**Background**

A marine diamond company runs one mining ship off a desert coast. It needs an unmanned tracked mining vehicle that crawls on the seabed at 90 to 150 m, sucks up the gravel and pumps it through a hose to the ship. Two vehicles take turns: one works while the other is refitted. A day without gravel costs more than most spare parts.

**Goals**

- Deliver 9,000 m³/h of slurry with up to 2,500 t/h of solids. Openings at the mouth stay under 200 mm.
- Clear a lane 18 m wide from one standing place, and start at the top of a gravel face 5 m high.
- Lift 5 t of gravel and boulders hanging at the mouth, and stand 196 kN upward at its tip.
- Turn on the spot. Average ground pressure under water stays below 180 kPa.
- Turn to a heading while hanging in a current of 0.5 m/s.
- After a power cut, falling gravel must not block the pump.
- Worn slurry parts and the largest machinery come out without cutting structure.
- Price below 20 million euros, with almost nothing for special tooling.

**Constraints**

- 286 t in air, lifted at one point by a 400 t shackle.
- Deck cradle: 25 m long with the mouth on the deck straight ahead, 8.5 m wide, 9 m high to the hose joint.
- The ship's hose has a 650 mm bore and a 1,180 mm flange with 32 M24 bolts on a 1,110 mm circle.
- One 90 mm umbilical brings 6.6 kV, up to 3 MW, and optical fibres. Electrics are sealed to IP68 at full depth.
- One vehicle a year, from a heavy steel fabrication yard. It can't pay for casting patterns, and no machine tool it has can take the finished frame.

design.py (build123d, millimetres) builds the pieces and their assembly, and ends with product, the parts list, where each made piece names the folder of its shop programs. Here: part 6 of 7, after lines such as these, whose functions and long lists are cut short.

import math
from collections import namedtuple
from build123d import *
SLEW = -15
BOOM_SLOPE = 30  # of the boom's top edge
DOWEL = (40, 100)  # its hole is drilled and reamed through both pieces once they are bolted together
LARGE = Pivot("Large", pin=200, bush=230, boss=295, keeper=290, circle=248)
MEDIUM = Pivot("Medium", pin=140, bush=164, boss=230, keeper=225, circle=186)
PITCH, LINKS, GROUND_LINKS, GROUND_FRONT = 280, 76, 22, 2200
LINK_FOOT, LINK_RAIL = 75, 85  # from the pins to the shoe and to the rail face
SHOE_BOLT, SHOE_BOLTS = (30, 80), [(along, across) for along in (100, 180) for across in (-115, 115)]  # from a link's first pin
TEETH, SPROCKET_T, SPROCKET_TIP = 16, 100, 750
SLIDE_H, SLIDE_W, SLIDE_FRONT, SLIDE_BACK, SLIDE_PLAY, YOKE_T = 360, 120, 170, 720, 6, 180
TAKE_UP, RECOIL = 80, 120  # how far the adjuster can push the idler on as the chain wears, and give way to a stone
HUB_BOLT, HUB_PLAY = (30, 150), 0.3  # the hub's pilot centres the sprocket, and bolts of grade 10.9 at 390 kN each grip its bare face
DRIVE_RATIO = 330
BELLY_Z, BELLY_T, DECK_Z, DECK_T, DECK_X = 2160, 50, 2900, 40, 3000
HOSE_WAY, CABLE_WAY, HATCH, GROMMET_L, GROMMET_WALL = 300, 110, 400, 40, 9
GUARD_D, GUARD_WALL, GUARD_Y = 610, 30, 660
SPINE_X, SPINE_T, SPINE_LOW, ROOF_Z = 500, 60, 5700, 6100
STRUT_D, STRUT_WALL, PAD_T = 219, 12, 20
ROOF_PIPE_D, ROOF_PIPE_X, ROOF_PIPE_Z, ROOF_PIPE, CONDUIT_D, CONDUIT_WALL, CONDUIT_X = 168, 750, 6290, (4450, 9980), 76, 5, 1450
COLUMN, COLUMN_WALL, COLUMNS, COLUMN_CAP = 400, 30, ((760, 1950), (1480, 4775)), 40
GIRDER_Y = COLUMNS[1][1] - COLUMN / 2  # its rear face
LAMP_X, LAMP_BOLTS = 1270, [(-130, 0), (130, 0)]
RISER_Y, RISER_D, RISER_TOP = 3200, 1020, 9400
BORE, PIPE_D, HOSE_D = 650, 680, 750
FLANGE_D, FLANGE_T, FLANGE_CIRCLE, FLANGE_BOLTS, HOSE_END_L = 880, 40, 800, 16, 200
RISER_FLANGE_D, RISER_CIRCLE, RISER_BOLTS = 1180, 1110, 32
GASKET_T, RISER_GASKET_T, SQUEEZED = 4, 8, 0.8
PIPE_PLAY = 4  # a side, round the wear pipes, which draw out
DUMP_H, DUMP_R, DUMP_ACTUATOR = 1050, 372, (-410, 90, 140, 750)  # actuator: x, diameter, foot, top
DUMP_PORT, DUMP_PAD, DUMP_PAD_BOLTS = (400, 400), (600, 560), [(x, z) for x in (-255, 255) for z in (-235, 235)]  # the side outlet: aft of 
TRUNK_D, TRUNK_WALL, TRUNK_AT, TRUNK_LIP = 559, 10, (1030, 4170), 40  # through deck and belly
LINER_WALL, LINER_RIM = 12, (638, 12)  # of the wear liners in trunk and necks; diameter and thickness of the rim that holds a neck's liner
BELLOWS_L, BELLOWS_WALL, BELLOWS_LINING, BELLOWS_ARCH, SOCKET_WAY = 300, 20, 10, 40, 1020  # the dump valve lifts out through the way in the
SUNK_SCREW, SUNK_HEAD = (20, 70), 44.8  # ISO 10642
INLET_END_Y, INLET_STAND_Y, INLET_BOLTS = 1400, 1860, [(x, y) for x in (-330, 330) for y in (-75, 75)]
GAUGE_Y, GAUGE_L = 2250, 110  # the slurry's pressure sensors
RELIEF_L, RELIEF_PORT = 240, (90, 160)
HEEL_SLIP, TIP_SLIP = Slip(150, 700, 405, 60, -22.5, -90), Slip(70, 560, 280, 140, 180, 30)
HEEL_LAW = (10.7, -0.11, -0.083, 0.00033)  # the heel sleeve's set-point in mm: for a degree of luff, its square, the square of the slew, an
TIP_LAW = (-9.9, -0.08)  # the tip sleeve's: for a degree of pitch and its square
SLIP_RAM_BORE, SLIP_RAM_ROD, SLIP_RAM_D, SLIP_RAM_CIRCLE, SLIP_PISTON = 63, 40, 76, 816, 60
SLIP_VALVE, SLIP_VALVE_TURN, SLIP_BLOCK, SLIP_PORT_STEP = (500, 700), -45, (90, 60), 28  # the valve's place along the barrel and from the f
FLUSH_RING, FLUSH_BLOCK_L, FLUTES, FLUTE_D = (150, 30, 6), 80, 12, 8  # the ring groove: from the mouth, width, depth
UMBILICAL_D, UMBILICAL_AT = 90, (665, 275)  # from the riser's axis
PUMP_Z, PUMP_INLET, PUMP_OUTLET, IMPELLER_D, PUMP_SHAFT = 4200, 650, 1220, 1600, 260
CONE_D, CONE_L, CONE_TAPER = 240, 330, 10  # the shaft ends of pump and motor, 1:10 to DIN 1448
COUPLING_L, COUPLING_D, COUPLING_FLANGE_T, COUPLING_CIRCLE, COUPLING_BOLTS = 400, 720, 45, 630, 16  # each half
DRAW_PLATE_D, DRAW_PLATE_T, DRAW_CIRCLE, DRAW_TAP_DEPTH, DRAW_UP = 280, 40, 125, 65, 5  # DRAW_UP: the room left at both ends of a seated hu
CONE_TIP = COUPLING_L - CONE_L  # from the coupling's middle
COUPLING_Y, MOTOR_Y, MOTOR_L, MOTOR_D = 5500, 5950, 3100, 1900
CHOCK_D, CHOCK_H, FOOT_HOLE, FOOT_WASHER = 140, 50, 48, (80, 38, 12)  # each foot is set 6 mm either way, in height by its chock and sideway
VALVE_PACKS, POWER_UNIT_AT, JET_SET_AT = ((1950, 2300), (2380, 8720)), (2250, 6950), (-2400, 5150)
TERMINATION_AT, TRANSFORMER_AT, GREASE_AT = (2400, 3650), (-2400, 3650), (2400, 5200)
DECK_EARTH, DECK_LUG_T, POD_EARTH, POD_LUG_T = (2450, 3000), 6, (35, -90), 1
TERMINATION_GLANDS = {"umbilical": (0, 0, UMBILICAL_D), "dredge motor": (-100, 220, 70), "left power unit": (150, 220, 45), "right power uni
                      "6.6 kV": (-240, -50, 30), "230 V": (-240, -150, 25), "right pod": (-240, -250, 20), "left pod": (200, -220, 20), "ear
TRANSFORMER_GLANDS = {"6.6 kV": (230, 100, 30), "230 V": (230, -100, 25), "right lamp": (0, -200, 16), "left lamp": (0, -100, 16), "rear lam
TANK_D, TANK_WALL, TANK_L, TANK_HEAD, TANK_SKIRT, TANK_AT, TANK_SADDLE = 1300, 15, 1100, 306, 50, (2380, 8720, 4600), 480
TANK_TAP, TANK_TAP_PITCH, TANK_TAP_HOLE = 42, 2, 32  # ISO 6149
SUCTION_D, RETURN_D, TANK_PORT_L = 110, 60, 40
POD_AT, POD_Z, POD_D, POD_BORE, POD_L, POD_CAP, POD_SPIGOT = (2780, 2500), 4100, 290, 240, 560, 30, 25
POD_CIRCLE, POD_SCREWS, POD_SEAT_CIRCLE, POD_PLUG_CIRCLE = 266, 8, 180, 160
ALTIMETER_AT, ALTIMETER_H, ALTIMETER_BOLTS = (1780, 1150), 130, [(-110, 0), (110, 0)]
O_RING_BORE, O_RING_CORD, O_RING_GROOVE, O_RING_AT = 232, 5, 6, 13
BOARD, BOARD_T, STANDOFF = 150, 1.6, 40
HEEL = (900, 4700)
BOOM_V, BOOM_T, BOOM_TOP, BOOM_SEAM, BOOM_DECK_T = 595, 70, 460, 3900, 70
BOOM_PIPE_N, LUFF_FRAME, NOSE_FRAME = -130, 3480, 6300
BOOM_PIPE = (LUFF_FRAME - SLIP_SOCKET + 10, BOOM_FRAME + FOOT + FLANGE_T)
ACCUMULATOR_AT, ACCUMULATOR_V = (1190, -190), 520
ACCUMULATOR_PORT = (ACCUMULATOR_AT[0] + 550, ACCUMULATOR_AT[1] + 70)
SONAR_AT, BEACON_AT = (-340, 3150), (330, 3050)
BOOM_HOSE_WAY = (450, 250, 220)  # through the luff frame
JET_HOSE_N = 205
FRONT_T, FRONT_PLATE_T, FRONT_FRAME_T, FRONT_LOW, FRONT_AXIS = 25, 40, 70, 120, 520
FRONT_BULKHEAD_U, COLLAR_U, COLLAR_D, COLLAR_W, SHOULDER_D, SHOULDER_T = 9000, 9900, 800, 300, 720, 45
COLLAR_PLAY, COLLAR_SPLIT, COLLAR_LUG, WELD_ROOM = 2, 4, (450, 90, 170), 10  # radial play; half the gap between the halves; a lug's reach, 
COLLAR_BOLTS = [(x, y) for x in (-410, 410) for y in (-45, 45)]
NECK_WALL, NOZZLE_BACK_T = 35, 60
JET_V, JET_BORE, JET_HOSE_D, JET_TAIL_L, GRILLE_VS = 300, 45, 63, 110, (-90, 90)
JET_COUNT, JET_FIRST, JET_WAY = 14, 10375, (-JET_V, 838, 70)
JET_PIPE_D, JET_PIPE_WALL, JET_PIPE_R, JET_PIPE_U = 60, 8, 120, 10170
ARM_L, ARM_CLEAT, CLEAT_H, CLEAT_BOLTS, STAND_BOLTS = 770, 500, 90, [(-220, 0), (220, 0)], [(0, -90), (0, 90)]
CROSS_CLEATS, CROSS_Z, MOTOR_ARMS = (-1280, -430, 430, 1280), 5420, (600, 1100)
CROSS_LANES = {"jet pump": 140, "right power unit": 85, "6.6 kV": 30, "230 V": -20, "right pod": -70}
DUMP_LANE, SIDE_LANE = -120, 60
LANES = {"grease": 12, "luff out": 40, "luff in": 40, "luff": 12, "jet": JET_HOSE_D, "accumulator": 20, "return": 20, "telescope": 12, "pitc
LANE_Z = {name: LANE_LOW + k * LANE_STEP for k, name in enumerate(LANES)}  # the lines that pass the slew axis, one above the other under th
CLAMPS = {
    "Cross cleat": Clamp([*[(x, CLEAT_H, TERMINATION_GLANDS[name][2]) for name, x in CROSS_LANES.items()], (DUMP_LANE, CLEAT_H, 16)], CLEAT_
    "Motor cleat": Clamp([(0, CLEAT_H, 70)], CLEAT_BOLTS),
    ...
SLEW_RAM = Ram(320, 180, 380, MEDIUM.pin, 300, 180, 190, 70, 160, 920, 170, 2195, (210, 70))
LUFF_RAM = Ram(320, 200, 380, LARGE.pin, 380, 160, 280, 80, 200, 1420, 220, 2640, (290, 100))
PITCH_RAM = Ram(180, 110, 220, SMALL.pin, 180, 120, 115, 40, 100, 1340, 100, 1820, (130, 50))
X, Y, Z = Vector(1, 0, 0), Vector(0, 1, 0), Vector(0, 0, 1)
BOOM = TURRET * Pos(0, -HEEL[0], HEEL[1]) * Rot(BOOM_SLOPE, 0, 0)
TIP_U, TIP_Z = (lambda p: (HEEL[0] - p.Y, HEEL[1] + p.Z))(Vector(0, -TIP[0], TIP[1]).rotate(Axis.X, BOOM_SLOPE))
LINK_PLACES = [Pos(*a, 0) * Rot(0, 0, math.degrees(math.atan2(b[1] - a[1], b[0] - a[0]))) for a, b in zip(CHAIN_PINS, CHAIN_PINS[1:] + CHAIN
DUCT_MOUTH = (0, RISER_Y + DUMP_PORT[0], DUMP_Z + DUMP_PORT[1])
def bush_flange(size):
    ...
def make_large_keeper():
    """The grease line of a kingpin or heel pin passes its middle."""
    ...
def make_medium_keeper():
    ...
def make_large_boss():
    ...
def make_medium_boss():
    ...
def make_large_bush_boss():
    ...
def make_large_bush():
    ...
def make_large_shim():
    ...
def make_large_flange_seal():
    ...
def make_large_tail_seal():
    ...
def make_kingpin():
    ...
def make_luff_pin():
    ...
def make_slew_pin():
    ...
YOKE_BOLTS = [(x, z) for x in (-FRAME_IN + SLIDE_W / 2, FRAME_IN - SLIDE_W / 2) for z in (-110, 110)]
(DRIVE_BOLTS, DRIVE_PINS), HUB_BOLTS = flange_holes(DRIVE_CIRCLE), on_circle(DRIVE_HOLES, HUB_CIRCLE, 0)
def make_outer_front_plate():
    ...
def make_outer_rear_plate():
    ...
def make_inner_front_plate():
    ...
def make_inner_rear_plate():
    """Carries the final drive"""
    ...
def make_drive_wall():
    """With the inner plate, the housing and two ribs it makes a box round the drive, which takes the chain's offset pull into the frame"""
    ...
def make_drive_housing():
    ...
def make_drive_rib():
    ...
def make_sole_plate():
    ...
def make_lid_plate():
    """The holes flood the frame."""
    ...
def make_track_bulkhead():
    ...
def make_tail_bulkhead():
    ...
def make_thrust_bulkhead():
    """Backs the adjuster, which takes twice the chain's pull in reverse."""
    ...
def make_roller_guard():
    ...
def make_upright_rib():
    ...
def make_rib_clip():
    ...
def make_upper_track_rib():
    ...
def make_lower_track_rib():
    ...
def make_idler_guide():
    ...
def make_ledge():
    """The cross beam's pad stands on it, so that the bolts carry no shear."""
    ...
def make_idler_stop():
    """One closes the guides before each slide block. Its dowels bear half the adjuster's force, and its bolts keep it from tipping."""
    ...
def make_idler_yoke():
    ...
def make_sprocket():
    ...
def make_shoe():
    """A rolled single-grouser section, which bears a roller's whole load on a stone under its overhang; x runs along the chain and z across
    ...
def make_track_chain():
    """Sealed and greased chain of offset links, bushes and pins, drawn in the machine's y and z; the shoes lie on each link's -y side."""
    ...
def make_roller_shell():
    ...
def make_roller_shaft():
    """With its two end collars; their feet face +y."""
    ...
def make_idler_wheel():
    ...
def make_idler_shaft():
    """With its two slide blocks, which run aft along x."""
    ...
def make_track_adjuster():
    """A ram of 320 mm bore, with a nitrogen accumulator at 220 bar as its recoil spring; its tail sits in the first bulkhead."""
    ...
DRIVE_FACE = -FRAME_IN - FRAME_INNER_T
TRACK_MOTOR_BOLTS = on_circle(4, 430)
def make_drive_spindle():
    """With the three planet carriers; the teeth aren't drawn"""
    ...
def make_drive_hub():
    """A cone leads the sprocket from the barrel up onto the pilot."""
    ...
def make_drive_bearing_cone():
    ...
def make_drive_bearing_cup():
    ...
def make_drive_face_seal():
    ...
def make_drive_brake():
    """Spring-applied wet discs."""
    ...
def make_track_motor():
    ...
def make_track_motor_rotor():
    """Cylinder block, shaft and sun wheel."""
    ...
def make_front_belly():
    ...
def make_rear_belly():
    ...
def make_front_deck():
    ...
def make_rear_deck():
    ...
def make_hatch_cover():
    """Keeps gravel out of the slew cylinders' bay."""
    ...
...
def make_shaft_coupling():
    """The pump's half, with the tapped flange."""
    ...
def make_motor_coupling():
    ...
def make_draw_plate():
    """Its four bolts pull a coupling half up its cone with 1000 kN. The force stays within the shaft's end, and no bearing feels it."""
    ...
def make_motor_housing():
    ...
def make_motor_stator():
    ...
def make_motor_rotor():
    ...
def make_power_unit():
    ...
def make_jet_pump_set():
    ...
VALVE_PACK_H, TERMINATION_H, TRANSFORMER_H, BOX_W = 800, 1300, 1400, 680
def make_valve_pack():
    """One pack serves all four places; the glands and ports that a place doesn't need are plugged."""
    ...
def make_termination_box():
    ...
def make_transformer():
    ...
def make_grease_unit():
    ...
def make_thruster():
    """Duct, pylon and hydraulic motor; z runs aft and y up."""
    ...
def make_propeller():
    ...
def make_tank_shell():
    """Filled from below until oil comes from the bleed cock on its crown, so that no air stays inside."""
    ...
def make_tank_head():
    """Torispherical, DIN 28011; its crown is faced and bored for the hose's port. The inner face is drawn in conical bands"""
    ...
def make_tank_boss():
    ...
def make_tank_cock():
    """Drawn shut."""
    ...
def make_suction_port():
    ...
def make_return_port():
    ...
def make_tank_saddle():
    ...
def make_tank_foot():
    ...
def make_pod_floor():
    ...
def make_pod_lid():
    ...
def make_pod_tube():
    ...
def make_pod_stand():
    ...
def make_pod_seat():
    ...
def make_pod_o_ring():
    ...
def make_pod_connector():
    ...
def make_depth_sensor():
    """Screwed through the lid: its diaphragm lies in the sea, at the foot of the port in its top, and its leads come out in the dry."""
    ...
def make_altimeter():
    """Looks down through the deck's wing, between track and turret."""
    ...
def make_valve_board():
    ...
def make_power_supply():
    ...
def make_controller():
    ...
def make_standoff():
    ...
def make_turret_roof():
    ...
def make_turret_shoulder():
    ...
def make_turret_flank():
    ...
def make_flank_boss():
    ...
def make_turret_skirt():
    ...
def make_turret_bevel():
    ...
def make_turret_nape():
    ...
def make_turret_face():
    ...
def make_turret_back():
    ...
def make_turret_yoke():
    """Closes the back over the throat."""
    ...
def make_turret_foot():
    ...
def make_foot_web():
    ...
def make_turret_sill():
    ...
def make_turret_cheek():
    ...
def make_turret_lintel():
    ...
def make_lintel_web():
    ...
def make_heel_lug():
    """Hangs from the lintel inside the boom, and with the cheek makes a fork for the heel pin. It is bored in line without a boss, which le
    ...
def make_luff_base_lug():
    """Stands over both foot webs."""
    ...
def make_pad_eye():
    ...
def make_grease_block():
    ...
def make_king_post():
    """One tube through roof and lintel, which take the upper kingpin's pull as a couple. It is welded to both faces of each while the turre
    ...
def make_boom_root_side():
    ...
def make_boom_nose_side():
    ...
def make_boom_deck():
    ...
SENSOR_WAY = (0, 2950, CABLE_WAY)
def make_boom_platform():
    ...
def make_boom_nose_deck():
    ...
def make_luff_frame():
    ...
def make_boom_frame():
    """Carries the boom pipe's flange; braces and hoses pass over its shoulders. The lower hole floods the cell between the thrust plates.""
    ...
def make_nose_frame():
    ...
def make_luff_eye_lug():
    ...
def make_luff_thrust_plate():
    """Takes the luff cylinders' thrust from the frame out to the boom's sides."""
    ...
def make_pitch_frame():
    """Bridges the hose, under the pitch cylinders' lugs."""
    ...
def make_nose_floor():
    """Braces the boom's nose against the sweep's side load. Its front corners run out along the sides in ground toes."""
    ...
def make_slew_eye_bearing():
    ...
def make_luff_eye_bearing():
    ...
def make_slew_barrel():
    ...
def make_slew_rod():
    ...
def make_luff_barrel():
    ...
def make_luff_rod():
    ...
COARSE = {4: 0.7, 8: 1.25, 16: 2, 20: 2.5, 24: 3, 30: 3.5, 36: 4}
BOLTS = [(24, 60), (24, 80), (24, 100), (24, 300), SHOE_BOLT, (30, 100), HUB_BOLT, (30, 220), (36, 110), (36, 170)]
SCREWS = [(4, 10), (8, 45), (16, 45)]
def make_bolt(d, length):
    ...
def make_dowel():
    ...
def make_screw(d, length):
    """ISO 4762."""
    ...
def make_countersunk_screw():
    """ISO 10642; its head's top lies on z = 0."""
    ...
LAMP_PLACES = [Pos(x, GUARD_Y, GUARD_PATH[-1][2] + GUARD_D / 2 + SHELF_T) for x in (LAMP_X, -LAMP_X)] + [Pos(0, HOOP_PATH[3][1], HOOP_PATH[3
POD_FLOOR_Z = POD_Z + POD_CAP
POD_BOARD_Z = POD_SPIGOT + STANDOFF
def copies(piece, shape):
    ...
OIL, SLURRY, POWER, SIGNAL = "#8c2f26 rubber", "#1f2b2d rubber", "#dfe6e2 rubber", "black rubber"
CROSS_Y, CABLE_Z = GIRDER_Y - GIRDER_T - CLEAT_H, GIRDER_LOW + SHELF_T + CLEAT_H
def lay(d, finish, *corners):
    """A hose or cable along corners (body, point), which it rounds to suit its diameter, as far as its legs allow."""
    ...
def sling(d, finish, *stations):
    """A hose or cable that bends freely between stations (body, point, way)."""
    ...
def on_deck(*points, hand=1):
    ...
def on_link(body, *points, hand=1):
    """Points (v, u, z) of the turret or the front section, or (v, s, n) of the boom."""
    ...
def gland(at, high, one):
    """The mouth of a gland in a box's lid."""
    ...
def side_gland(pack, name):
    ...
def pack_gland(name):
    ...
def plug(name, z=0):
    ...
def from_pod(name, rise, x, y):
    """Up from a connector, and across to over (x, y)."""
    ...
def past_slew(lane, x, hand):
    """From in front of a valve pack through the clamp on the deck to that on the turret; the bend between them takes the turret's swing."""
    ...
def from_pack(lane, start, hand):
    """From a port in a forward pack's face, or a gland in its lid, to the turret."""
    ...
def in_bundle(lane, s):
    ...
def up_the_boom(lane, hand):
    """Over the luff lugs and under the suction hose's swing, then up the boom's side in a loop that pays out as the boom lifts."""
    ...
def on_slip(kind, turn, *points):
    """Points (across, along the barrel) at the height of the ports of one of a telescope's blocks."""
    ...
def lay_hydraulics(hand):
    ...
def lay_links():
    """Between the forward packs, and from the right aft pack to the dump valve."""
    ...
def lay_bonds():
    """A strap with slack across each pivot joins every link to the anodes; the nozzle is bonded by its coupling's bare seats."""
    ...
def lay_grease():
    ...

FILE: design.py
def lay_controls(hand):
    deck = lambda *points: on_deck(*points, hand=hand)
    lay(20, SIGNAL, *deck(*from_pod("forward pack", 110, *pack_gland("pod")[:2]), pack_gland("pod")))
    lay(20, SIGNAL, *deck(*from_pod("aft pack", 110, 2950, 2780), (2950, 2780, 2990), (2950, VALVE_PACKS[1][1], 2990), (2950, *side_gland(1, "pod")[1:]), side_gland(1, "pod")))
    v, s, n = (-SONAR_AT[0] - 45, SONAR_AT[1], BOOM_TOP + 55) if hand < 0 else (BEACON_AT[0] - 230, BEACON_AT[1], BOOM_TOP + 85)
    lay(16, SIGNAL, *deck(*from_pod("boom", 210, 2450, 2450), (2450, 1900, LANE_Z["boom"])), *past_slew("boom", 2450, hand), *up_the_boom("boom", hand),
        *on_link("luff", in_bundle("boom", 2400), (20, *in_bundle("boom", SENSOR_WAY[1])[1:]), (20, SENSOR_WAY[1], n), (20, s, n), (v, s, n), hand=hand))
    top = DECK_Z + ALTIMETER_H
    lay(12, SIGNAL, *deck(*from_pod("altimeter", 110, 2840, 2250), (2840, 2250, DECK_Z + 10), (2550, 1450, DECK_Z + 10), (2100, 1250, top + 80), (*ALTIMETER_AT, top + 80), (*ALTIMETER_AT, top)))
    nose = RISER_Y - DUMP_R - TANK_PORT_L - GAUGE_L
    suction = [(0, GAUGE_Y, plug("slurry", 260)[2]), (0, GAUGE_Y, PUMP_Z + PIPE_D / 2 + TANK_PORT_L + GAUGE_L)]
    discharge = [(SPINE_X, GAUGE_Y, SPINE_LOW - 100), (0, nose - 200, DUCT_MOUTH[2]), (0, nose, DUCT_MOUTH[2])]
    lay(12, SIGNAL, *deck(*from_pod("slurry", 260, COLUMNS[0][0], GAUGE_Y), *(suction if hand > 0 else discharge)))
    pod, roof, edge, z = Pos(hand * POD_AT[0], POD_AT[1], POD_FLOOR_Z) * Rot(0, 0, 45), POD_L - POD_SPIGOT, BOARD / 2, POD_BOARD_Z + BOARD_T + 5
    a, shelf = POD_PLUG_CIRCLE / 2 / math.sqrt(2), POD_BOARD_Z + BOARD_T + STANDOFF
    for points in ([(a, a, roof), (a, a, 400), (-20, -98, 220), (-20, -98, 40), (-20, -42, 40)],  # 230 V to the power supply
                   [(a + 4, a - 4, roof), (a + 4, a - 4, 400), (-5, -104, 220), (-5, POD_EARTH[1], 60), (-5, POD_EARTH[1], POD_SPIGOT + 3), (POD_EARTH[0] - 18, POD_EARTH[1], POD_SPIGOT + 3)],  # earth
                   [(30, 42, 38), (30, 98, 38), (30, 98, z), (30, edge, z)],  # 24 V to the valve board
                   [(-30, edge, z), (-30, 98, z), (-30, 98, shelf + 20), (-30, 70, shelf + 20)],  # supply and bus, J4.1 to J4.4, to the controller
                   [(a - 4, a + 4, roof), (a - 4, a + 4, 400), (-15, 104, 220), (-15, 104, z), (-15, edge, z)],  # the ship's stop pair to J4.5 and J4.6
                   [(a - 5, a - 5, roof), (a - 5, a - 5, 440), (20, 40, 240), (20, 40, shelf + 40)],  # the ship's fibre to the multiplexer
                   [(hand * a - 5, -hand * a + 5, roof), (hand * a - 5, -hand * a + 5, 400), (30, -35, 240), (30, -35, shelf + 60)],  # the aft pack's speed pickup to the inputs
                   [(5 - a, 5 - a, roof), (5 - a, 5 - a, 400), (-30, -35, 240), (-30, -35, shelf + 60)],  # the forward pack's stroke transducers to the inputs
                   [(98 - 23, 0, z), (98, 0, z), (98, 0, 300), (hand * a, -hand * a, 450), (hand * a, -hand * a, roof)],  # aft valves
                   [(-edge, 0, z), (-98, 0, z), (-98, 0, 300), (-a, -a, 450), (-a, -a, roof)],  # forward valves
                   [(0, -35, shelf + 60), (0, -35, 240), (-hand * a, hand * a, 380), (-hand * a, hand * a, roof)]):  # sonar or beacon
        lay(5, SIGNAL, *[("chassis", (pod * Pos(point)).position) for point in points])
    for name in ("slurry", "depth", "telescope", "altimeter"):  # to the controller's inputs
        x, y, _ = Plane(pod).to_local_coords(deck(plug(name))[0][1])
        lay(5, SIGNAL, *[("chassis", (pod * Pos(point)).position) for point in ((x, y, roof), (x, y, 400), (0.6 * x, y / 3 - 35, 240), (0.6 * x, y / 3 - 35, shelf + 60))])


def lay_telescope(hand):
    """Pressure from the accumulator, return and bus cable: the left side serves the heel's telescope, and the right the tip's."""
    kind, face, lead = ("Heel", SLIP_VALVE[1], 200) if hand > 0 else ("Tip", SLIP_VALVE[0], -200)
    valve = lambda k: on_slip(kind, SLIP_VALVE_TURN, (k * SLIP_PORT_STEP, face + lead), (k * SLIP_PORT_STEP, face))
    (s, n), leave = ACCUMULATOR_PORT, 2100 if hand > 0 else 4550
    onward = [(ACCUMULATOR_V, s + 120, n + 220)] if hand > 0 else [in_bundle("accumulator", s + 120), in_bundle("accumulator", 4350), (480, 4620, 90)]
    lay(20, OIL, *on_link("luff", (ACCUMULATOR_V, s + 120, n), *onward, hand=hand), *valve(1))
    lay(20, SIGNAL, *from_pack("return", pack_gland("return"), hand), *up_the_boom("return", hand), *on_link("luff", in_bundle("return", leave), hand=hand), *valve(0))
    lay(12, SIGNAL, *on_deck(*from_pod("telescope", 70, 2520, 2250), (2520, 1900, LANE_Z["telescope"]), hand=hand), *past_slew("telescope", 2520, hand), *up_the_boom("telescope", hand),
        *on_link("luff", in_bundle("telescope", leave), hand=hand), *valve(-1))


def lay_power():
    def box(name):
        return gland(TERMINATION_AT, TERMINATION_H, TERMINATION_GLANDS[name])

    def coil(name):
        return gland(TRANSFORMER_AT, TRANSFORMER_H, TRANSFORMER_GLANDS[name])

    def from_box(name, z, *points):
        lay(TERMINATION_GLANDS[name][2], POWER if name == "umbilical" else SIGNAL, *on_deck(box(name), (*box(name)[:2], z), *points))

    def to_lamp(name, *points):
        lay(TRANSFORMER_GLANDS[name][2], SIGNAL, *on_deck(coil(name), (*coil(name)[:2], 5500), *points))

    down = UMBILICAL_AT[0], RISER_Y + UMBILICAL_AT[1]
    from_box("umbilical", 5350, (*down, 5620), (*down, RISER_TOP))
    x, y = COLUMNS[1][0] + COLUMN / 2 + ARM_CLEAT, COLUMNS[1][1]
    aft = lambda x, run: [(x, y - 300, CABLE_Z), (x, y + 30, CABLE_Z), (x, y + run, CABLE_Z)]  # through the cleat beside a rear column
    behind = GIRDER_Y + ARM_CLEAT
    from_box("dredge motor", CABLE_Z, *aft(x - SIDE_LANE, behind - y), (200, behind, CABLE_Z), (200, 5700, 5300), (200, MOTOR_Y + 500, 5300))
    from_box("left power unit", CABLE_Z, *aft(x + SIDE_LANE, 400), (POWER_UNIT_AT[0], 6500, 4300), (POWER_UNIT_AT[0], 6500, 3850))
    lug = DECK_EARTH[0], DECK_EARTH[1] + 72, DECK_Z + 13
    from_box("earth", 4340, (lug[0], lug[1] + 120, 4340), (lug[0], lug[1] + 120, lug[2]), lug)
    from_box("left pod", 4950, plug("power", 135), plug("power"))
    for name, end, on in (("right power unit", (-POWER_UNIT_AT[0], 6500, 3850), aft(SIDE_LANE - x, 400)), ("jet pump", (JET_SET_AT[0], 5350, 3820), aft(-SIDE_LANE - x, 300)),
                          ("6.6 kV", coil("6.6 kV"), []), ("230 V", coil("230 V"), []), ("right pod", (-plug("power")[0], *plug("power")[1:]), [])):
        lane = CROSS_Z + CROSS_LANES[name]  # across the machine, in the cleats on the lift girder
        from_box(name, CABLE_Z, (1700, CROSS_Y, lane), *([(on[0][0], CROSS_Y, z) for z in (lane, CABLE_Z)] if on else [(-1700, CROSS_Y, lane)]), *on[1:], (*end[:2], 4400 if on else lane), end)
    back = GUARD_Y + 103, LAMP_PLACES[0].position.Z + 218
    for name, x, y in (("right lamp", -LAMP_X, 1300), ("left lamp", LAMP_X, 1400)):
        to_lamp(name, (-2000, y, 5500), (x, 1080, 5600), (x, 1080, 6500), (x, back[0] + 140, back[1] + 50), (x, *back))
    _, rear, high = LAMP_PLACES[2].position
    to_lamp("rear lamp", (-CONDUIT_X, 4170, 5600), (-CONDUIT_X, 4170, ROOF_PIPE_Z), (-CONDUIT_X, 10250, ROOF_PIPE_Z), (0, rear + 360, ROOF_PIPE_Z + 100), (0, rear + 360, high + 70), (0, rear + 25, high + 70))


def lay_water():
    """The two suction hoses are corrugated over steel rings, for 3 bar from outside and a bend radius of 1500. Their sleeves slide, so that they don't stretch."""
    (sleeve_end,) = on_link("heel sleeve", (0, LUFF_FRAME - slip_reach(HEEL_SLIP) - HOSE_END_L, BOOM_PIPE_N))
    sling(HOSE_D, SLURRY, ("chassis", Vector(0, INLET_END_Y - HOSE_END_L, PUMP_Z), -Y), (*sleeve_end, -Plane(BOOM).y_dir))
    knee = (HEEL[1] + BOOM_PIPE_N * math.cos(math.radians(BOOM_SLOPE)) - FRONT_AXIS) / math.sin(math.radians(BOOM_SLOPE))
    lay(HOSE_D, SLURRY, *on_link("tip sleeve", (0, BOOM_PIPE[1] + RELIEF_L + slip_reach(TIP_SLIP), BOOM_PIPE_N), (0, knee, BOOM_PIPE_N)), *on_link("pitch", (0, FRONT_BULKHEAD_U - PAD_T - HOSE_END_L, FRONT_AXIS)))
    (x, y), (v, z, _) = JET_SET_AT, JET_WAY
    lay(JET_HOSE_D, SIGNAL, *on_deck((x, y - 510, 3880), (x, y - 510, 4200), (-1900, 4100, 4000), (-1500, 2150, 3900), (-1450, 1850, 3330)), *past_slew("jet", 1500, -1), *up_the_boom("jet", -1),
        *on_link("luff", (-BOOM_HOSE_WAY[0], 6700, JET_HOSE_N)),
        *on_link("pitch", (-425, TIP_U - 60, TIP_Z + 190), (-400, 7750, 850), (v - 30, 8400, z + 20), (v, FRONT_BULKHEAD_U - 100, z), (v, JET_PIPE_U - JET_TAIL_L, z)))
    heel, tip = (slip_length(slip) - FLUSH_RING[0] - FLUSH_BLOCK_L / 2 for slip in (HEEL_SLIP, TIP_SLIP))
    lay(LANES["flush"], SIGNAL, *on_deck((x, y - 595, 3880), (x, y - 595, 4110), (-1980, 4080, 3960), (-1590, 2050, 3900)), *past_slew("flush", 1600, -1), *up_the_boom("flush", -1),
        *on_link("luff", in_bundle("flush", LUFF_FRAME - heel - FLUSH_BLOCK_L / 2), hand=-1), *on_slip("Heel", HEEL_SLIP.flush, (-SLIP_BLOCK[0] / 2, heel + FLUSH_BLOCK_L / 2)))
    lay(LANES["flush"], SIGNAL, *on_slip("Heel", HEEL_SLIP.flush, (0, heel), (0, heel - 200)), *on_link("luff", in_bundle("flush", 2900), in_bundle("flush", 4230), (420, 4400, 320), (545, 4620, 325), (555, 4820, 170), (490, 5100, -270), hand=-1),
        *on_slip("Tip", TIP_SLIP.flush, (0, tip - 200), (0, tip)))


lay_power()
lay_water()
lay_grease()
lay_links()
lay_bonds()
for _hand in (1, -1):
    lay_hydraulics(_hand)
    lay_controls(_hand)
    lay_telescope(_hand)


# ==== What each piece is made of, or bought as ====
STEEL, WEAR_STEEL, STAINLESS, BRONZE = "structural steel S355", "wear steel 450 HB", "stainless steel 316", "phosphor bronze"
PIN_STEEL = "alloy steel 42CrMo4"
GREEN, DARK, GREY, WHITE = "#2fa352 paint", "#26332f paint", "#3f5c5a paint", "#e4ecee paint"
MADE = {  # pieces that aren't listed here or as bought are S355, painted green
    **dict.fromkeys(("Kingpin", "Heel pin", "Luff pin", "Slew pin", "Tip pin", "Pitch base pin", "Pitch rod pin", "Stub pin"), (PIN_STEEL, "chrome")),
    **dict.fromkeys(("Large keeper", "Medium keeper", "Small keeper", "Large shim", "Medium shim", "Large tail shim", "Medium tail shim"), (STAINLESS, "stainless steel")),
    **dict.fromkeys(("Pod floor", "Pod lid", "Pod tube"), (STAINLESS, WHITE)),
    **dict.fromkeys(("Large bush", "Medium bush"), (BRONZE, "bronze")),
    **dict.fromkeys(("Nozzle side", "Nozzle roof", "Nozzle front", "Grille bar", "Grille runner", "Front pipe", "Inlet pipe", "Discharge pipe"), (WEAR_STEEL, GREEN)),
    **dict.fromkeys(("Duct flange", "Duct head", "Duct slope", "Duct leg", "Draw plate"), (STEEL, GREY)),
    "Shoe": (WEAR_STEEL, "#4a5456 paint"), "Sprocket": (WEAR_STEEL, DARK), "Boom pipe": (WEAR_STEEL, DARK), "Neck pipe": (WEAR_STEEL, DARK), "Trunk liner": (WEAR_STEEL, DARK), "Neck ring": (STEEL, WHITE), "Valve board": ("FR4", "green plastic")}


def threads(d, lines, male=False, pitch=None):
    return {"threads": [{"male": male, "d": d, "pitch": pitch or COARSE[d], "from": list(a), "to": list(b)} for a, b in lines]}


def draw_threads(end):
    return threads(30, [[(end * Pos(x, y, CONE_TIP + depth)).position for depth in (0, DRAW_TAP_DEPTH)] for x, y in DRAW_BOLTS])


def sold(name, finish, kilograms=None, material="steel", **more):
    return {"bought": name, "finish": finish, "material": material, **({"grams": kilograms * 1000} if kilograms else {}), **more}


DRIVE = f"planetary final drive reducer {DRIVE_RATIO}:1, 550 kN m, with axial piston motor 500 cm3 250 bar, wet disc brake, speed pickup and its own gear oil compensator"
DREDGE_PUMP = "underwater dredge pump 650 mm, 9000 m3/h at 65 m, 420 rpm"
DREDGE_MOTOR = "oil-filled induction motor 6.6 kV 2.4 MW, 420 rpm, with its own compensator"
GEAR_COUPLING = f"gear coupling {CONE_D}, 120 kN m, with taper bores 1:{CONE_TAPER}"
ROLLER, IDLER, THRUSTER = "track roller 320, oil-filled, with end collars", "track idler 1240 with shaft and slide blocks", "hydraulic thruster 780 mm, 75 kW"
CYLINDER = "hydraulic cylinder {0.bore}/{0.rod} x {0.stroke}, 250 bar, with sealed maintenance-free spherical eyes, stroke transducer and load-holding valve".format
COUPLING, RISER = "two-piece hub clamp DN650 for 700 kN m, duplex stainless", "floating dredge hose 650 mm with vulcanised flange, lowest length"
TELESCOPE = f"telescopic dredge pipe DN650, stroke {{0.stroke}}, hard-lined, water-flushed, with two hydraulic cylinders {SLIP_RAM_BORE}/{SLIP_RAM_ROD} for 250 bar, stroke transducer, servo valve 24 V and port relief valves".format
BELLOWS = f"rubber expansion joint DN650 x {BELLOWS_L}, 16 bar, wear-lined, 25 mm each way, with vulcanised flanges"
BOUGHT = {
    "Track chain": sold(f"sealed and greased track chain, pitch {PITCH}, {LINKS} links", DARK, **threads(SHOE_BOLT[0], [[(link * Pos(a, y, b)).position for y in (-LINK_FOOT, -20)] for link in LINK_PLACES for a, b in SHOE_BOLTS])),
    "Roller shaft": sold(ROLLER, GREEN), "Roller shell": sold(ROLLER, DARK), "Idler wheel": sold(IDLER, DARK),
    "Idler shaft": sold(IDLER, GREEN, **threads(30, [((SLIDE_BACK, z, x), (SLIDE_BACK - 60, z, x)) for x, z in YOKE_BOLTS])),
    "Track adjuster": sold(f"hydraulic track tensioner with nitrogen recoil, set to 1750 kN, stroke {TAKE_UP} out and {RECOIL} back between its own full-load end stops", DARK, 900),
    **{piece: sold(DRIVE, finish) for piece, finish in (("Track motor", GREEN), ("Track motor rotor", "steel"), ("Drive brake", "steel"), ("Drive face seal", "cast iron"), ("Drive bearing cone", "steel"), ("Drive bearing cup", "steel"))},
    "Drive spindle": sold(DRIVE, GREEN, **threads(24, [((x, y, DRIVE_FACE - 50), (x, y, DRIVE_FACE - 5)) for x, y in TRACK_MOTOR_BOLTS])),
    "Drive hub": sold(DRIVE, GREEN, **threads(30, [((x, y, -SPROCKET_T / 2), (x, y, -SPROCKET_T / 2 - 60)) for x, y in HUB_BOLTS])),
    "Pump casing": sold(DREDGE_PUMP, GREY, material="cast iron", **threads(24, [((x, PUMP_OUTLET, y), (x, PUMP_OUTLET - 50, y)) for x, y in FLANGE_HOLES])),
    "Pump cover": sold(DREDGE_PUMP, GREY, material="cast iron", **threads(24, [((x, y, -PUMP_INLET), (x, y, 50 - PUMP_INLET)) for x, y in FLANGE_HOLES])),
    **{piece: sold(DREDGE_PUMP, "cast iron", material="cast iron") for piece in ("Pump front liner", "Pump back liner", "Impeller")},
    **{piece: sold(DREDGE_PUMP, "steel") for piece in ("Pump seal", "Pump bearing inner", "Pump bearing outer")}, "Pump cartridge": sold(DREDGE_PUMP, GREY),
    "Pump shaft": sold(DREDGE_PUMP, "steel", **draw_threads(PUMP_END)),
    "Motor housing": sold(DREDGE_MOTOR, GREY, 8200), "Motor stator": sold(DREDGE_MOTOR, "copper", 9200), "Motor rotor": sold(DREDGE_MOTOR, "steel", 8440, **draw_threads(MOTOR_END)),
    "Motor bearing inner": sold(DREDGE_MOTOR, "steel", 45), "Motor bearing outer": sold(DREDGE_MOTOR, "steel", 35),
    "Shaft coupling": sold(GEAR_COUPLING, "steel", **threads(24, [((x, y, 0), (x, y, COUPLING_FLANGE_T)) for x, y in COUPLING_HOLES])), "Motor coupling": sold(GEAR_COUPLING, "steel"),
    **{f"{kind} {part}": sold(CYLINDER(ram), finish) for kind, ram in (("Slew", SLEW_RAM), ("Luff", LUFF_RAM), ("Pitch", PITCH_RAM)) for part, finish in (("barrel", GREEN), ("rod", "chrome"), ("eye bearing", "stainless steel"))},
    "Thruster": sold(THRUSTER, DARK, 220), "Propeller": sold(THRUSTER, "bronze", 60, BRONZE),
    "Power unit": sold("subsea hydraulic power unit 6.6 kV 250 kW, 250 bar, 520 l/min, with filters and check valve", GREY, 3000),
    "Jet pump set": sold("subsea jet water pump with motor 6.6 kV 75 kW, 25 bar", GREY, 2400),
    "Valve pack": sold("oil-filled proportional valve pack, closed centres, 24 V coils of 0.8 A, ISO 4401 faces, with its own compensator", GREY, 900, STAINLESS),
    "Termination box": sold("oil-filled umbilical termination box 6.6 kV, with its own compensator", GREY, 1100, STAINLESS),
    "Transformer": sold("subsea transformer 6.6 kV to 230 V, 25 kVA, fused, with its own compensator", GREY, 1500),
    "Grease unit": sold("subsea lubrication unit, hydraulic drive", GREY, 450),
    "Compensator": sold("spring-loaded oil compensator 80 l, 0.7 bar", "#c4ccd2 paint", 420, STAINLESS),
    "Accumulator": sold("piston accumulator 15 l, 330 bar", "stainless steel", 130, STAINLESS, **threads(36, [[(0, 0, LUFF_FRAME - ACCUMULATOR_AT[0] - depth) for depth in (0, 60)]])),
    "Lamp": sold("subsea LED floodlight 230 V 200 W, 300 m", WHITE, 14, "aluminium"),
    "Sonar": sold("forward-looking sonar head 24 V 30 W", WHITE, 55, "aluminium"), "Beacon": sold("acoustic positioning beacon 24 V 5 W", "#d9796a paint", 16, "aluminium"),
    "Anode": sold("bolt-on sacrificial anode, Al-Zn-In", "aluminium", 26, "aluminium"),
    "Riser": sold(RISER, "#2b3a40 rubber", 750, "rubber"), "Riser end": sold(RISER, DARK), "Hose end": sold("flanged end of a suction hose 650 mm", DARK),
    "Hose cuff": sold("end of a suction hose 650 mm, with an eared flange", DARK),
    "Heel barrel": sold(TELESCOPE(HEEL_SLIP), DARK), "Tip barrel": sold(TELESCOPE(TIP_SLIP), DARK), "Tip sleeve": sold(TELESCOPE(TIP_SLIP), DARK),
    **{f"{kind} packing": sold(TELESCOPE(slip), "black rubber", material="rubber NBR") for kind, slip in (("Heel", HEEL_SLIP), ("Tip", TIP_SLIP))},
    "Heel sleeve": sold(TELESCOPE(HEEL_SLIP), DARK, **threads(24, [[(x, y, slip_length(HEEL_SLIP) + HEEL_SLIP.nose - z) for z in (0, FLANGE_T)] for x, y in FLANGE_HOLES])),
    "Socket seal": sold(TELESCOPE(HEEL_SLIP), "black rubber", material="rubber NBR"),
    "Dump valve": sold("diverting dump valve DN650 with side outlet DN500, hard-lined, hydraulic, opens on loss of pressure", GREY, threads=[
        *threads(24, [((x, y, DUMP_H), (x, y, DUMP_H - FLANGE_T)) for x, y in FLANGE_HOLES])["threads"],
        *threads(24, [[(x, DUMP_PORT[0] - depth, DUMP_PORT[1] + z) for depth in (0, FLANGE_T)] for x, z in DUMP_PAD_BOLTS])["threads"],
        *threads(TANK_TAP, [[(0, -DUMP_R - out, DUMP_PORT[1]) for out in (TANK_PORT_L, 0)]], pitch=TANK_TAP_PITCH)["threads"]]),
    "Bellows": sold(BELLOWS, "black rubber", material="rubber"),
    **{piece: sold(BELLOWS, DARK, **threads(d, [((x, y, 0), (x, y, FLANGE_T)) for x, y in FLANGE_HOLES])) for piece, d in (("Bellows foot", 24), ("Bellows head", SUNK_SCREW[0]))},
    "Countersunk screw": sold("hexagon socket countersunk screw M{} x {}, grade 8.8".format(*SUNK_SCREW), "zinc steel", **threads(SUNK_SCREW[0], [((0, 0, -15), (0, 0, -SUNK_SCREW[1]))], True)),
    "Chock": sold(f"adjustable self-levelling steel chock {CHOCK_D} for M36, {CHOCK_H - 6} to {CHOCK_H + 6} high", "stainless steel", material=STAINLESS),
    "Foot washer": sold("hardened heavy washer for M36, {} x {} x {}".format(*FOOT_WASHER), "zinc steel"),
    "Slurry sensor": sold("subsea slurry pressure sensor, -3 to 16 bar against the sea, M42 x 2, 24 V, 4-20 mA", "stainless steel", 2, STAINLESS, **threads(TANK_TAP, [((0, 0, 0), (0, 0, -30))], True, TANK_TAP_PITCH)),
    "Depth sensor": sold("bulkhead depth sensor M24, 0 to 30 bar absolute, with face seal, 24 V, 4-20 mA", "stainless steel", 0.5, STAINLESS, **threads(24, [((0, 0, 0), (0, 0, -POD_CAP - POD_SPIGOT))], True)),
    "Altimeter": sold("acoustic altimeter 200 kHz, 0.7 to 100 m, on its flange, 24 V 2 W", WHITE, 6, "aluminium"),
    "Tank head": sold(f"dished head DIN 28011, {TANK_D} x {TANK_WALL}", GREEN, material=STEEL),
    **{piece: sold(f"weld-on threaded outlet M42 x 2, for a run of {d}", GREEN, material=STEEL, **threads(TANK_TAP, [((0, 0, d / 2 + TANK_PORT_L), (0, 0, d / 2 + 5))], pitch=TANK_TAP_PITCH))
       for piece, d in (("Tank boss", TANK_D), ("Gauge boss", PIPE_D))},
    "Tank cock": sold("ball cock DN25, M42 x 2, with its seal and cap", "stainless steel", material=STAINLESS, **threads(TANK_TAP, [((0, 0, 0), (0, 0, -20))], True, TANK_TAP_PITCH)),
    "Dowel": sold("hardened dowel pin {} m6 x {}".format(*DOWEL), "steel"),
    **{f"{size.name} {end} seal": sold(f"V-ring for a seat of {d} mm", "black rubber", material="rubber NBR") for size in (LARGE, MEDIUM) for end, d in (("flange", bush_flange(size)), ("tail", size.bush))},
    **{name: sold(f"stack of line clamps DIN 3015 on a foot, for {', '.join(str(d) for *_, d in clamp.lines)} mm", DARK) for name, clamp in CLAMPS.items()},
    "Collar top": sold(COUPLING, "stainless steel", material=STAINLESS),
    "Collar bottom": sold(COUPLING, "stainless steel", material=STAINLESS, **threads(30, [((x, y, COLLAR_SPLIT), (x, y, COLLAR_LUG[2])) for x, y in COLLAR_BOLTS])),
    "Pipe shoulder": sold(f"forged butt-weld hub {PIPE_D} x {NECK_WALL} for a hub clamp, with key slots, face seal and a recess for a liner's rim", DARK, material=STEEL),
    "Neck liner": sold(f"turned wear liner {PIPE_D - 2 * (NECK_WALL + PIPE_PLAY)} x {LINER_WALL}, 450 HB, with a rim for the hub's recess", DARK, material=WEAR_STEEL),
    "Jet insert": sold("carbide jet nozzle M16, 5 mm", "steel", **threads(16, [((0, 0, 0), (0, 0, -14))], True)),
    "Corner elbow": sold("butt-weld elbow 508 x 30, short radius, with side outlet 457", GREEN, material=STEEL),
    "Post outlet": sold("welding outlet 508 x 324", GREEN, material=STEEL), "Roof outlet": sold("welding outlet 508 x 219", GREEN, material=STEEL),
    "Guard cap": sold("butt-weld cone cap 610 x 30", GREEN, material=STEEL),
    "Suction port": sold("weld-on hose flange ISO 6162 DN90", GREEN, material=STEEL), "Return port": sold("weld-on hose flange ISO 6162 DN40", GREEN, material=STEEL),
    "Jet outlet": sold("welding outlet 76 x 60", GREEN, material=STEEL), "Jet hose tail": sold("weld-on hose tail DN50", GREEN, material=STEEL), "Umbilical grip": sold("weld-on armour grip for a cable of 90 mm", GREEN, material=STEEL),
    "Relief valve": sold("wafer vacuum relief valve DN650, lifts at 1.4 bar, fully open at 1.8 bar, sixteen ports, with face seals", DARK, material=STEEL),
    "Grease block": sold("progressive grease distributor, five outlets", "stainless steel", material=STAINLESS),
    "Gasket": sold("full-face flange gasket DN650 x 4, cord-reinforced", "black rubber", material="rubber EPDM"),
    "Riser gasket": sold(f"full-face flange gasket {RISER_FLANGE_D} / {BORE} x {RISER_GASKET_T}, cord-reinforced", "black rubber", material="rubber EPDM"),
    **{f"{size} grommet": sold(f"grommet for a hole of {d} mm", "black rubber", material="rubber EPDM") for size, d in (("Large", HOSE_WAY), ("Medium", BOOM_HOSE_WAY[2]), ("Small", CABLE_WAY),
                                                                                                                         ("Conduit", CONDUIT_D - 2 * CONDUIT_WALL), ("Trunk", TRUNK_D - 2 * TRUNK_WALL))},
    "Deck earth lug": sold("crimp ring lug M16, 95 mm2", "copper", material="copper"), "Pod earth lug": sold("crimp ring lug M4, 2.5 mm2", "copper", material="copper"),
    "Pod O-ring": {"bought": f"ORING {O_RING_BORE}x{O_RING_CORD}", "material": "rubber NBR"},
    "Pod connector": sold("subsea bulkhead connector M24, electrical and optical, with its keyed plug", "black rubber", 0.5, STAINLESS, **threads(24, [((0, 0, 0), (0, 0, -POD_CAP - POD_SPIGOT))], True)),
    "Power supply": sold("conduction-cooled power supply 230 V to 24 V, 300 W, fused", "aluminium", 0.6, "aluminium"),
    "Controller": sold("logic controller with fibre multiplexer, heading, tilt and leak sensors, eight 4-20 mA inputs and three serial ports, 24 V 15 W", "black plastic", 0.7, "aluminium"),
    "Standoff": {**sold("male-female hexagon standoff M4 x 40 + 8", "brass", material="brass"), "threads": [*threads(4, [((0, 0, 0), (0, 0, -8))], True)["threads"], *threads(4, [((0, 0, STANDOFF), (0, 0, STANDOFF - 10))])["threads"]]},
    **{f"Bolt M{d}x{length}": {"bought": f"ISO4017 M{d}x{length}"} if d == 24 else sold(f"hexagon bolt M{d} x {length}, grade {10.9 if (d, length) in (SHOE_BOLT, HUB_BOLT) else 8.8}", "zinc steel", **threads(d, [((0, 0, 0), (0, 0, -length))], True)) for d, length in BOLTS},
    **{f"Screw M{d}x{length}": {"bought": f"ISO4762 M{d}x{length}", "material": STAINLESS, "finish": "stainless steel"} for d, length in SCREWS}}


def made(piece):
    material, finish = MADE.get(piece, (STEEL, GREEN))
    return {"folder": piece.lower().replace(" ", "_"), "material": material, "finish": finish}


def boom_pose(slew, luff, pitch):
    """The three joints, with the places of the sleeves at which both suction hoses lie easy."""
    swing = (SLEW + slew) ** 2 - SLEW ** 2
    heel = HEEL_LAW[0] * luff + HEEL_LAW[1] * luff ** 2 + HEEL_LAW[2] * swing + HEEL_LAW[3] * swing * luff
    return {"slew": slew, "luff": luff, "pitch": pitch, "heel sleeve": round(heel), "tip sleeve": round(TIP_LAW[0] * pitch + TIP_LAW[1] * pitch ** 2)}


if __name__ == "__main__":
    assembly = Compound(children=[
        *copies("Front belly", make_front_belly()),  # Front belly
        *copies("Rear belly", make_rear_belly()),  # Rear belly
        *copies("Keel", make_keel()),  # Keel
        *copies("Diaphragm", make_diaphragm()),  # Diaphragm
        *copies("Anchor web", make_anchor_web()),  # Anchor web
        *copies("Anchor lug", make_anchor_lug()),  # Anchor lug
        *copies("Medium boss", make_medium_boss()),  # Medium boss
        *copies("End plate", make_end_plate()),  # End plate
        *copies("Front web", make_front_web()),  # Front web
        *copies("Rear web", make_rear_web()),  # Rear web
        *copies("Tongue", make_tongue()),  # Tongue
        *copies("Large bush boss", make_large_bush_boss()),  # Large bush boss
        *copies("Outrigger", make_outrigger()),  # Outrigger
        *copies("Front deck", make_front_deck()),  # Front deck
        *copies("Rear deck", make_rear_deck()),  # Rear deck
        *copies("Dump trunk", make_dump_trunk()),  # Dump trunk
        *copies("Trunk liner", make_trunk_liner()),  # Trunk liner
        *copies("Trunk liner flange", make_trunk_liner_flange()),  # Trunk liner flange
        *copies("Jack block", make_jack_block()),  # Jack block
        *copies("Beam web", make_beam_web()),  # Beam web
        *copies("Beam flange", make_beam_flange()),  # Beam flange
        *copies("Beam pad", make_beam_pad()),  # Beam pad
        *copies("Tongue rib", make_tongue_rib()),  # Tongue rib
        *copies("Large bush", make_large_bush()),  # Large bush
        *copies("Large shim", make_large_shim()),  # Large shim
        *copies("Large flange seal", make_large_flange_seal()),  # Large flange seal
        *copies("Large tail seal", make_large_tail_seal()),  # Large tail seal
        *copies("Large grommet", make_large_grommet()),  # Large grommet
        *copies("Trunk grommet", make_trunk_grommet()),  # Trunk grommet
        *copies("Anode", make_anode()),  # Anode
        *copies("Bolt M24x60", make_bolt(24, 60)),  # Bolt M24x60
        *copies("Sole plate", make_sole_plate()),  # Sole plate
        *copies("Inner front plate", make_inner_front_plate()),  # Inner front plate
        *copies("Inner rear plate", make_inner_rear_plate()),  # Inner rear plate
        *copies("Thrust bulkhead", make_thrust_bulkhead()),  # Thrust bulkhead
        *copies("Track bulkhead", make_track_bulkhead()),  # Track bulkhead
        *copies("Drive housing", make_drive_housing()),  # Drive housing
        *copies("Drive rib", make_drive_rib()),  # Drive rib
        *copies("Drive wall", make_drive_wall()),  # Drive wall
        *copies("Tail bulkhead", make_tail_bulkhead()),  # Tail bulkhead
        *copies("Outer front plate", make_outer_front_plate()),  # Outer front plate
        *copies("Outer rear plate", make_outer_rear_plate()),  # Outer rear plate
        *copies("Idler guide", make_idler_guide()),  # Idler guide
        *copies("Lid plate", make_lid_plate()),  # Lid plate
        *copies("Ledge", make_ledge()),  # Ledge

        *copies("Roller guard", make_roller_guard()),  # Roller guard
        *copies("Upper track rib", make_upper_track_rib()),  # Upper track rib
        *copies("Lower track rib", make_lower_track_rib()),  # Lower track rib
        *copies("Upright rib", make_upright_rib()),  # Upright rib
        *copies("Rib clip", make_rib_clip()),  # Rib clip
        *copies("Roller shaft", make_roller_shaft()),  # Roller shaft
        *copies("Roller shell", make_roller_shell()),  # Roller shell
        *copies("Drive spindle", make_drive_spindle()),  # Drive spindle
        *copies("Drive hub", make_drive_hub()),  # Drive hub
        *copies("Track motor", make_track_motor()),  # Track motor
        *copies("Track motor rotor", make_track_motor_rotor()),  # Track motor rotor
        *copies("Drive brake", make_drive_brake()),  # Drive brake
        *copies("Drive face seal", make_drive_face_seal()),  # Drive face seal
        *copies("Drive bearing cone", make_drive_bearing_cone()),  # Drive bearing cone
        *copies("Drive bearing cup", make_drive_bearing_cup()),  # Drive bearing cup
        *copies("Dowel", make_dowel()),  # Dowel
        *copies("Bolt M30x100", make_bolt(30, 100)),  # Bolt M30x100
        *copies("Sprocket", make_sprocket()),  # Sprocket
        *copies("Bolt M30x150", make_bolt(30, 150)),  # Bolt M30x150
        *copies("Idler shaft", make_idler_shaft()),  # Idler shaft
        *copies("Idler wheel", make_idler_wheel()),  # Idler wheel
        *copies("Idler yoke", make_idler_yoke()),  # Idler yoke
        *copies("Bolt M30x220", make_bolt(30, 220)),  # Bolt M30x220
        *copies("Track adjuster", make_track_adjuster()),  # Track adjuster
        *copies("Idler stop", make_idler_stop()),  # Idler stop
        *copies("Bolt M24x80", make_bolt(24, 80)),  # Bolt M24x80
        *copies("Track chain", make_track_chain()),  # Track chain
        *copies("Shoe", make_shoe()),  # Shoe
        *copies("Bolt M30x80", make_bolt(*SHOE_BOLT)),  # Bolt M30x80
        *copies("Bolt M36x110", make_bolt(36, 110)),  # Bolt M36x110
        *copies("Slew barrel", make_slew_barrel()),  # Slew barrel
        *copies("Slew rod", make_slew_rod()),  # Slew rod
        *copies("Slew eye bearing", make_slew_eye_bearing()),  # Slew eye bearing
        *copies("Slew pin", make_slew_pin()),  # Slew pin
        *copies("Medium keeper", make_medium_keeper()),  # Medium keeper
        *copies("Screw M16x45", make_screw(16, 45)),  # Screw M16x45
        *copies("Hatch cover", make_hatch_cover()),  # Hatch cover
        *copies("Thruster", make_thruster()),  # Thruster
        *copies("Propeller", make_propeller()),  # Propeller
        *copies("Pump casing", make_pump_casing()),  # Pump casing
        *copies("Pump cover", make_pump_cover()),  # Pump cover
        *copies("Pump front liner", make_pump_front_liner()),  # Pump front liner
        *copies("Pump back liner", make_pump_back_liner()),  # Pump back liner
        *copies("Pump cartridge", make_pump_cartridge()),  # Pump cartridge
        *copies("Pump seal", make_pump_seal()),  # Pump seal
        *copies("Impeller", make_impeller()),  # Impeller
        *copies("Pump shaft", make_pump_shaft()),  # Pump shaft
        *copies("Pump bearing inner", make_pump_bearing_inner()),  # Pump bearing inner
        *copies("Pump bearing outer", make_pump_bearing_outer()),  # Pump bearing outer
        *copies("Hose end", make_hose_end()),  # Hose end
        *copies("Shaft coupling", make_shaft_coupling()),  # Shaft coupling
        *copies("Motor coupling", make_motor_coupling()),  # Motor coupling
        *copies("Draw plate", make_draw_plate()),  # Draw plate
        *copies("Chock", make_chock()),  # Chock
        *copies("Foot washer", make_foot_washer()),  # Foot washer
        *copies("Bolt M36x170", make_bolt(36, 170)),  # Bolt M36x170
        *copies("Motor housing", make_motor_housing()),  # Motor housing
        *copies("Motor stator", make_motor_stator()),  # Motor stator
        *copies("Motor rotor", make_motor_rotor()),  # Motor rotor
        *copies("Motor bearing inner", make_motor_bearing_inner()),  # Motor bearing inner
        *copies("Motor bearing outer", make_motor_bearing_outer()),  # Motor bearing outer
        *copies("Valve pack", make_valve_pack()),  # Valve pack
        *copies("Power unit", make_power_unit()),  # Power unit
        *copies("Jet pump set", make_jet_pump_set()),  # Jet pump set
        *copies("Termination box", make_termination_box()),  # Termination box
        *copies("Transformer", make_transformer()),  # Transformer
        *copies("Grease unit", make_grease_unit()),  # Grease unit
        *copies("Altimeter", make_altimeter()),  # Altimeter
        *copies("Deck earth lug", make_deck_earth_lug()),  # Deck earth lug
        *copies("Tank shell", make_tank_shell()),  # Tank shell
        *copies("Tank boss", make_tank_boss()),  # Tank boss
        *copies("Tank cock", make_tank_cock()),  # Tank cock
        *copies("Tank head", make_tank_head()),  # Tank head
        *copies("Suction port", make_suction_port()),  # Suction port
        *copies("Tank saddle", make_tank_saddle()),  # Tank saddle
        *copies("Tank foot", make_tank_foot()),  # Tank foot
        *copies("Return port", make_return_port()),  # Return port
        *copies("Pod floor", make_pod_floor()),  # Pod floor
        *copies("Pod O-ring", make_pod_o_ring()),  # Pod O-ring
        *copies("Power supply", make_power_supply()),  # Power supply
        *copies("Screw M4x10", make_screw(4, 10)),  # Screw M4x10
        *copies("Pod earth lug", make_pod_earth_lug()),  # Pod earth lug
        *copies("Standoff", make_standoff()),  # Standoff
        *copies("Valve board", make_valve_board()),  # Valve board
        *copies("Controller", make_controller()),  # Controller
        *copies("Pod tube", make_pod_tube()),  # Pod tube
        *copies("Screw M8x45", make_screw(8, 45)),  # Screw M8x45
        *copies("Pod lid", make_pod_lid()),  # Pod lid
        *copies("Pod connector", make_pod_connector()),  # Pod connector
        *copies("Depth sensor", make_depth_sensor()),  # Depth sensor
        *copies("Post foot", make_post_foot()),  # Post foot
        *copies("Pod stand", make_pod_stand()),  # Pod stand
        *copies("Pod seat", make_pod_seat()),  # Pod seat
        *copies("Rear bar", make_rear_bar()),  # Rear bar
        *copies("Corner elbow", make_corner_elbow()),  # Corner elbow
        *copies("Rear rail", make_rear_rail()),  # Rear rail
        *copies("Bottom rail", make_bottom_rail()),  # Bottom rail
        *copies("Rear post", make_rear_post()),  # Rear post
        *copies("Post outlet", make_post_outlet()),  # Post outlet
        *copies("Side post", make_side_post()),  # Side post
        *copies("Post collar", make_post_collar()),  # Post collar
        *copies("Rail collar", make_rail_collar()),  # Rail collar
        *copies("Conduit clip", make_conduit_clip()),  # Conduit clip
        *copies("Top rail", make_top_rail()),  # Top rail
        *copies("Ring corner", make_ring_corner()),  # Ring corner
        *copies("Ring front", make_ring_front()),  # Ring front
        *copies("Rail end", make_rail_end()),  # Rail end
        *copies("Right rail end", make_right_rail_end()),  # Right rail end
        *copies("Left guard post", make_left_guard_post()),  # Left guard post
        *copies("Right guard post", make_right_guard_post()),  # Right guard post
        *copies("Guard foot", make_guard_foot()),  # Guard foot
        *copies("Guard cap", make_guard_cap()),  # Guard cap
        *copies("Guard slope", make_guard_slope()),  # Guard slope
        *copies("Guard top", make_guard_top()),  # Guard top
        *copies("Spine", make_spine()),  # Spine
        *copies("Bracket plate", make_bracket_plate()),  # Bracket plate
        *copies("Large boss", make_large_boss()),  # Large boss
        *copies("Kingpin shroud", make_kingpin_shroud()),  # Kingpin shroud
        *copies("Lift girder", make_lift_girder()),  # Lift girder
        *copies("Cross head", make_cross_head()),  # Cross head
        *copies("Cross head cap", make_cross_head_cap()),  # Cross head cap
        *copies("Column cap", make_column_cap()),  # Column cap
        *copies("Front column", make_front_column()),  # Front column
        *copies("Front column foot", make_front_column_foot()),  # Front column foot
        *copies("Rear column", make_rear_column()),  # Rear column
        *copies("Rear column foot", make_rear_column_foot()),  # Rear column foot
        *copies("Stay", make_stay()),  # Stay
        *copies("Stay foot", make_stay_foot()),  # Stay foot
        *copies("Cleat arm", make_cleat_arm()),  # Cleat arm
        *copies("Diagonal", make_diagonal()),  # Diagonal
        *copies("Right diagonal", make_right_diagonal()),  # Right diagonal
        *copies("Thin post", make_thin_post()),  # Thin post
        *copies("Roof outlet", make_roof_outlet()),  # Roof outlet
        *copies("Roof tube", make_roof_tube()),  # Roof tube
        *copies("Roof clip", make_roof_clip()),  # Roof clip
        *copies("Outlet flange", make_outlet_flange()),  # Outlet flange
        *copies("Roof pad", make_roof_pad()),  # Roof pad
        *copies("Socket base", make_socket_base()),  # Socket base
        *copies("Eye cheek", make_eye_cheek()),  # Eye cheek
        *copies("Socket", make_socket()),  # Socket
        *copies("Lower gusset", make_lower_gusset()),  # Lower gusset
        *copies("Aft gusset", make_aft_gusset()),  # Aft gusset
        *copies("Socket ring", make_socket_ring()),  # Socket ring
        *copies("Upper gusset", make_upper_gusset()),  # Upper gusset
        *copies("Umbilical grip", make_umbilical_grip()),  # Umbilical grip
        *copies("Socket flange", make_socket_flange()),  # Socket flange
        *copies("Small grommet", make_small_grommet()),  # Small grommet
        *copies("Conduit", make_conduit()),  # Conduit
        *copies("Lamp pad", make_lamp_pad()),  # Lamp pad
        *copies("Rail lug", make_rail_lug()),  # Rail lug
        *copies("Shelf saddle", make_shelf_saddle()),  # Shelf saddle
        *copies("Compensator shelf", make_compensator_shelf()),  # Compensator shelf
        *copies("Handrail sill", make_handrail_sill()),  # Handrail sill
        *copies("Handrail", make_handrail()),  # Handrail
        *copies("Knee rail", make_knee_rail()),  # Knee rail
        *copies("Conduit grommet", make_conduit_grommet()),  # Conduit grommet
        *copies("Main clamp", make_clamp("Main clamp")),  # Main clamp
        *copies("Side clamp", make_clamp("Side clamp")),  # Side clamp
        *copies("Lane clamp", make_clamp("Lane clamp")),  # Lane clamp
        *copies("Link clamp", make_clamp("Link clamp")),  # Link clamp
        *copies("Cross cleat", make_clamp("Cross cleat")),  # Cross cleat
        *copies("Motor cleat", make_clamp("Motor cleat")),  # Motor cleat
        *copies("Left cleat", make_clamp("Left cleat")),  # Left cleat
        *copies("Right cleat", make_clamp("Right cleat")),  # Right cleat
        *copies("Roof cross tube", make_roof_cross_tube()),  # Roof cross tube
        *copies("Roof flange", make_roof_flange()),  # Roof flange
        *copies("Runner support", make_runner_support()),  # Runner support
        *copies("Roof runner", make_roof_runner()),  # Roof runner
        *copies("Runner collar", make_runner_collar()),  # Runner collar
        *copies("Front runner support", make_front_runner_support()),  # Front runner support
        *copies("Rear runner support", make_rear_runner_support()),  # Rear runner support
        *copies("Runner cap", make_runner_cap()),  # Runner cap
        *copies("Roof sill", make_roof_sill()),  # Roof sill
        *copies("Hoop saddle", make_hoop_saddle()),  # Hoop saddle
        *copies("Hoop top", make_hoop_top()),  # Hoop top
        *copies("Hoop collar", make_hoop_collar()),  # Hoop collar
        *copies("Hoop corner", make_hoop_corner()),  # Hoop corner
        *copies("Hoop knee", make_hoop_knee()),  # Hoop knee
        *copies("Hoop leg", make_hoop_leg()),  # Hoop leg
        *copies("Hoop foot", make_hoop_foot()),  # Hoop foot
        *copies("Compensator", make_compensator()),  # Compensator
        *copies("Lamp", make_lamp()),  # Lamp
        *copies("Gasket", make_gasket()),  # Gasket
        *copies("Discharge pipe", make_discharge_pipe()),  # Discharge pipe
        *copies("Plain flange", make_plain_flange()),  # Plain flange
        *copies("Riser flange", make_riser_flange()),  # Riser flange
        *copies("Dump valve", make_dump_valve()),  # Dump valve
        *copies("Inlet pipe", make_inlet_pipe()),  # Inlet pipe
        *copies("Gauge boss", make_gauge_boss()),  # Gauge boss
        *copies("Inlet saddle", make_inlet_saddle()),  # Inlet saddle
        *copies("Inlet foot", make_inlet_foot()),  # Inlet foot
        *copies("Slurry sensor", make_slurry_sensor()),  # Slurry sensor
        *copies("Duct head", make_duct_head()),  # Duct head
        *copies("Duct flange", make_duct_flange()),  # Duct flange
        *copies("Duct slope", make_duct_slope()),  # Duct slope
        *copies("Duct leg", make_duct_leg()),  # Duct leg
        *copies("Bellows foot", make_bellows_foot()),  # Bellows foot
        *copies("Bellows", make_bellows()),  # Bellows
        *copies("Bellows head", make_bellows_head()),  # Bellows head
        *copies("Countersunk screw", make_countersunk_screw()),  # Countersunk screw
        *copies("Turret sill", make_turret_sill()),  # Turret sill
        *copies("Foot web", make_foot_web()),  # Foot web
        *copies("Turret foot", make_turret_foot()),  # Turret foot
        *copies("Luff base lug", make_luff_base_lug()),  # Luff base lug
        *copies("Turret cheek", make_turret_cheek()),  # Turret cheek
        *copies("Turret lintel", make_turret_lintel()),  # Turret lintel
        *copies("Lintel web", make_lintel_web()),  # Lintel web
        *copies("Heel lug", make_heel_lug()),  # Heel lug
        *copies("Turret face", make_turret_face()),  # Turret face
        *copies("Turret back", make_turret_back()),  # Turret back
        *copies("Turret yoke", make_turret_yoke()),  # Turret yoke
        *copies("Turret nape", make_turret_nape()),  # Turret nape
        *copies("Turret bevel", make_turret_bevel()),  # Turret bevel
        *copies("Turret skirt", make_turret_skirt()),  # Turret skirt
        *copies("Turret flank", make_turret_flank()),  # Turret flank
        *copies("Flank boss", make_flank_boss()),  # Flank boss
        *copies("Turret shoulder", make_turret_shoulder()),  # Turret shoulder
        *copies("Turret roof", make_turret_roof()),  # Turret roof
        *copies("King post", make_king_post()),  # King post
        *copies("Pad eye", make_pad_eye()),  # Pad eye
        *copies("Turret clamp", make_clamp("Turret clamp")),  # Turret clamp
        *copies("Grease block", make_grease_block()),  # Grease block
        *copies("Kingpin", make_kingpin()),  # Kingpin
        *copies("Large keeper", make_large_keeper()),  # Large keeper
        *copies("Luff barrel", make_luff_barrel()),  # Luff barrel
        *copies("Luff rod", make_luff_rod()),  # Luff rod
        *copies("Luff eye bearing", make_luff_eye_bearing()),  # Luff eye bearing
        *copies("Luff pin", make_luff_pin()),  # Luff pin
        *copies("Luff frame", make_luff_frame()),  # Luff frame
        *copies("Luff eye lug", make_luff_eye_lug()),  # Luff eye lug
        *copies("Luff thrust plate", make_luff_thrust_plate()),  # Luff thrust plate
        *copies("Boom root side", make_boom_root_side()),  # Boom root side
        *copies("Boom nose side", make_boom_nose_side()),  # Boom nose side
        *copies("Boom frame", make_boom_frame()),  # Boom frame
        *copies("Nose frame", make_nose_frame()),  # Nose frame
        *copies("Heel barrel", make_heel_barrel()),  # Heel barrel
        *copies("Heel sleeve", make_heel_sleeve()),  # Heel sleeve
        *copies("Heel packing", make_heel_packing()),  # Heel packing
        *copies("Socket seal", make_socket_seal()),  # Socket seal
        *copies("Boom pipe", make_boom_pipe()),  # Boom pipe
        *copies("Tapped flange", make_tapped_flange()),  # Tapped flange
        *copies("Pitch frame", make_pitch_frame()),  # Pitch frame
        *copies("Nose floor", make_nose_floor()),  # Nose floor
        *copies("Relief valve", make_relief_valve()),  # Relief valve
        *copies("Tip barrel", make_tip_barrel()),  # Tip barrel
        *copies("Tip sleeve", make_tip_sleeve()),  # Tip sleeve
        *copies("Tip packing", make_tip_packing()),  # Tip packing
        *copies("Bolt M24x300", make_bolt(24, 300)),  # Bolt M24x300
        *copies("Medium grommet", make_medium_grommet()),  # Medium grommet
        *copies("Boom deck", make_boom_deck()),  # Boom deck
        *copies("Boom platform", make_boom_platform()),  # Boom platform
        *copies("Boom nose deck", make_boom_nose_deck()),  # Boom nose deck
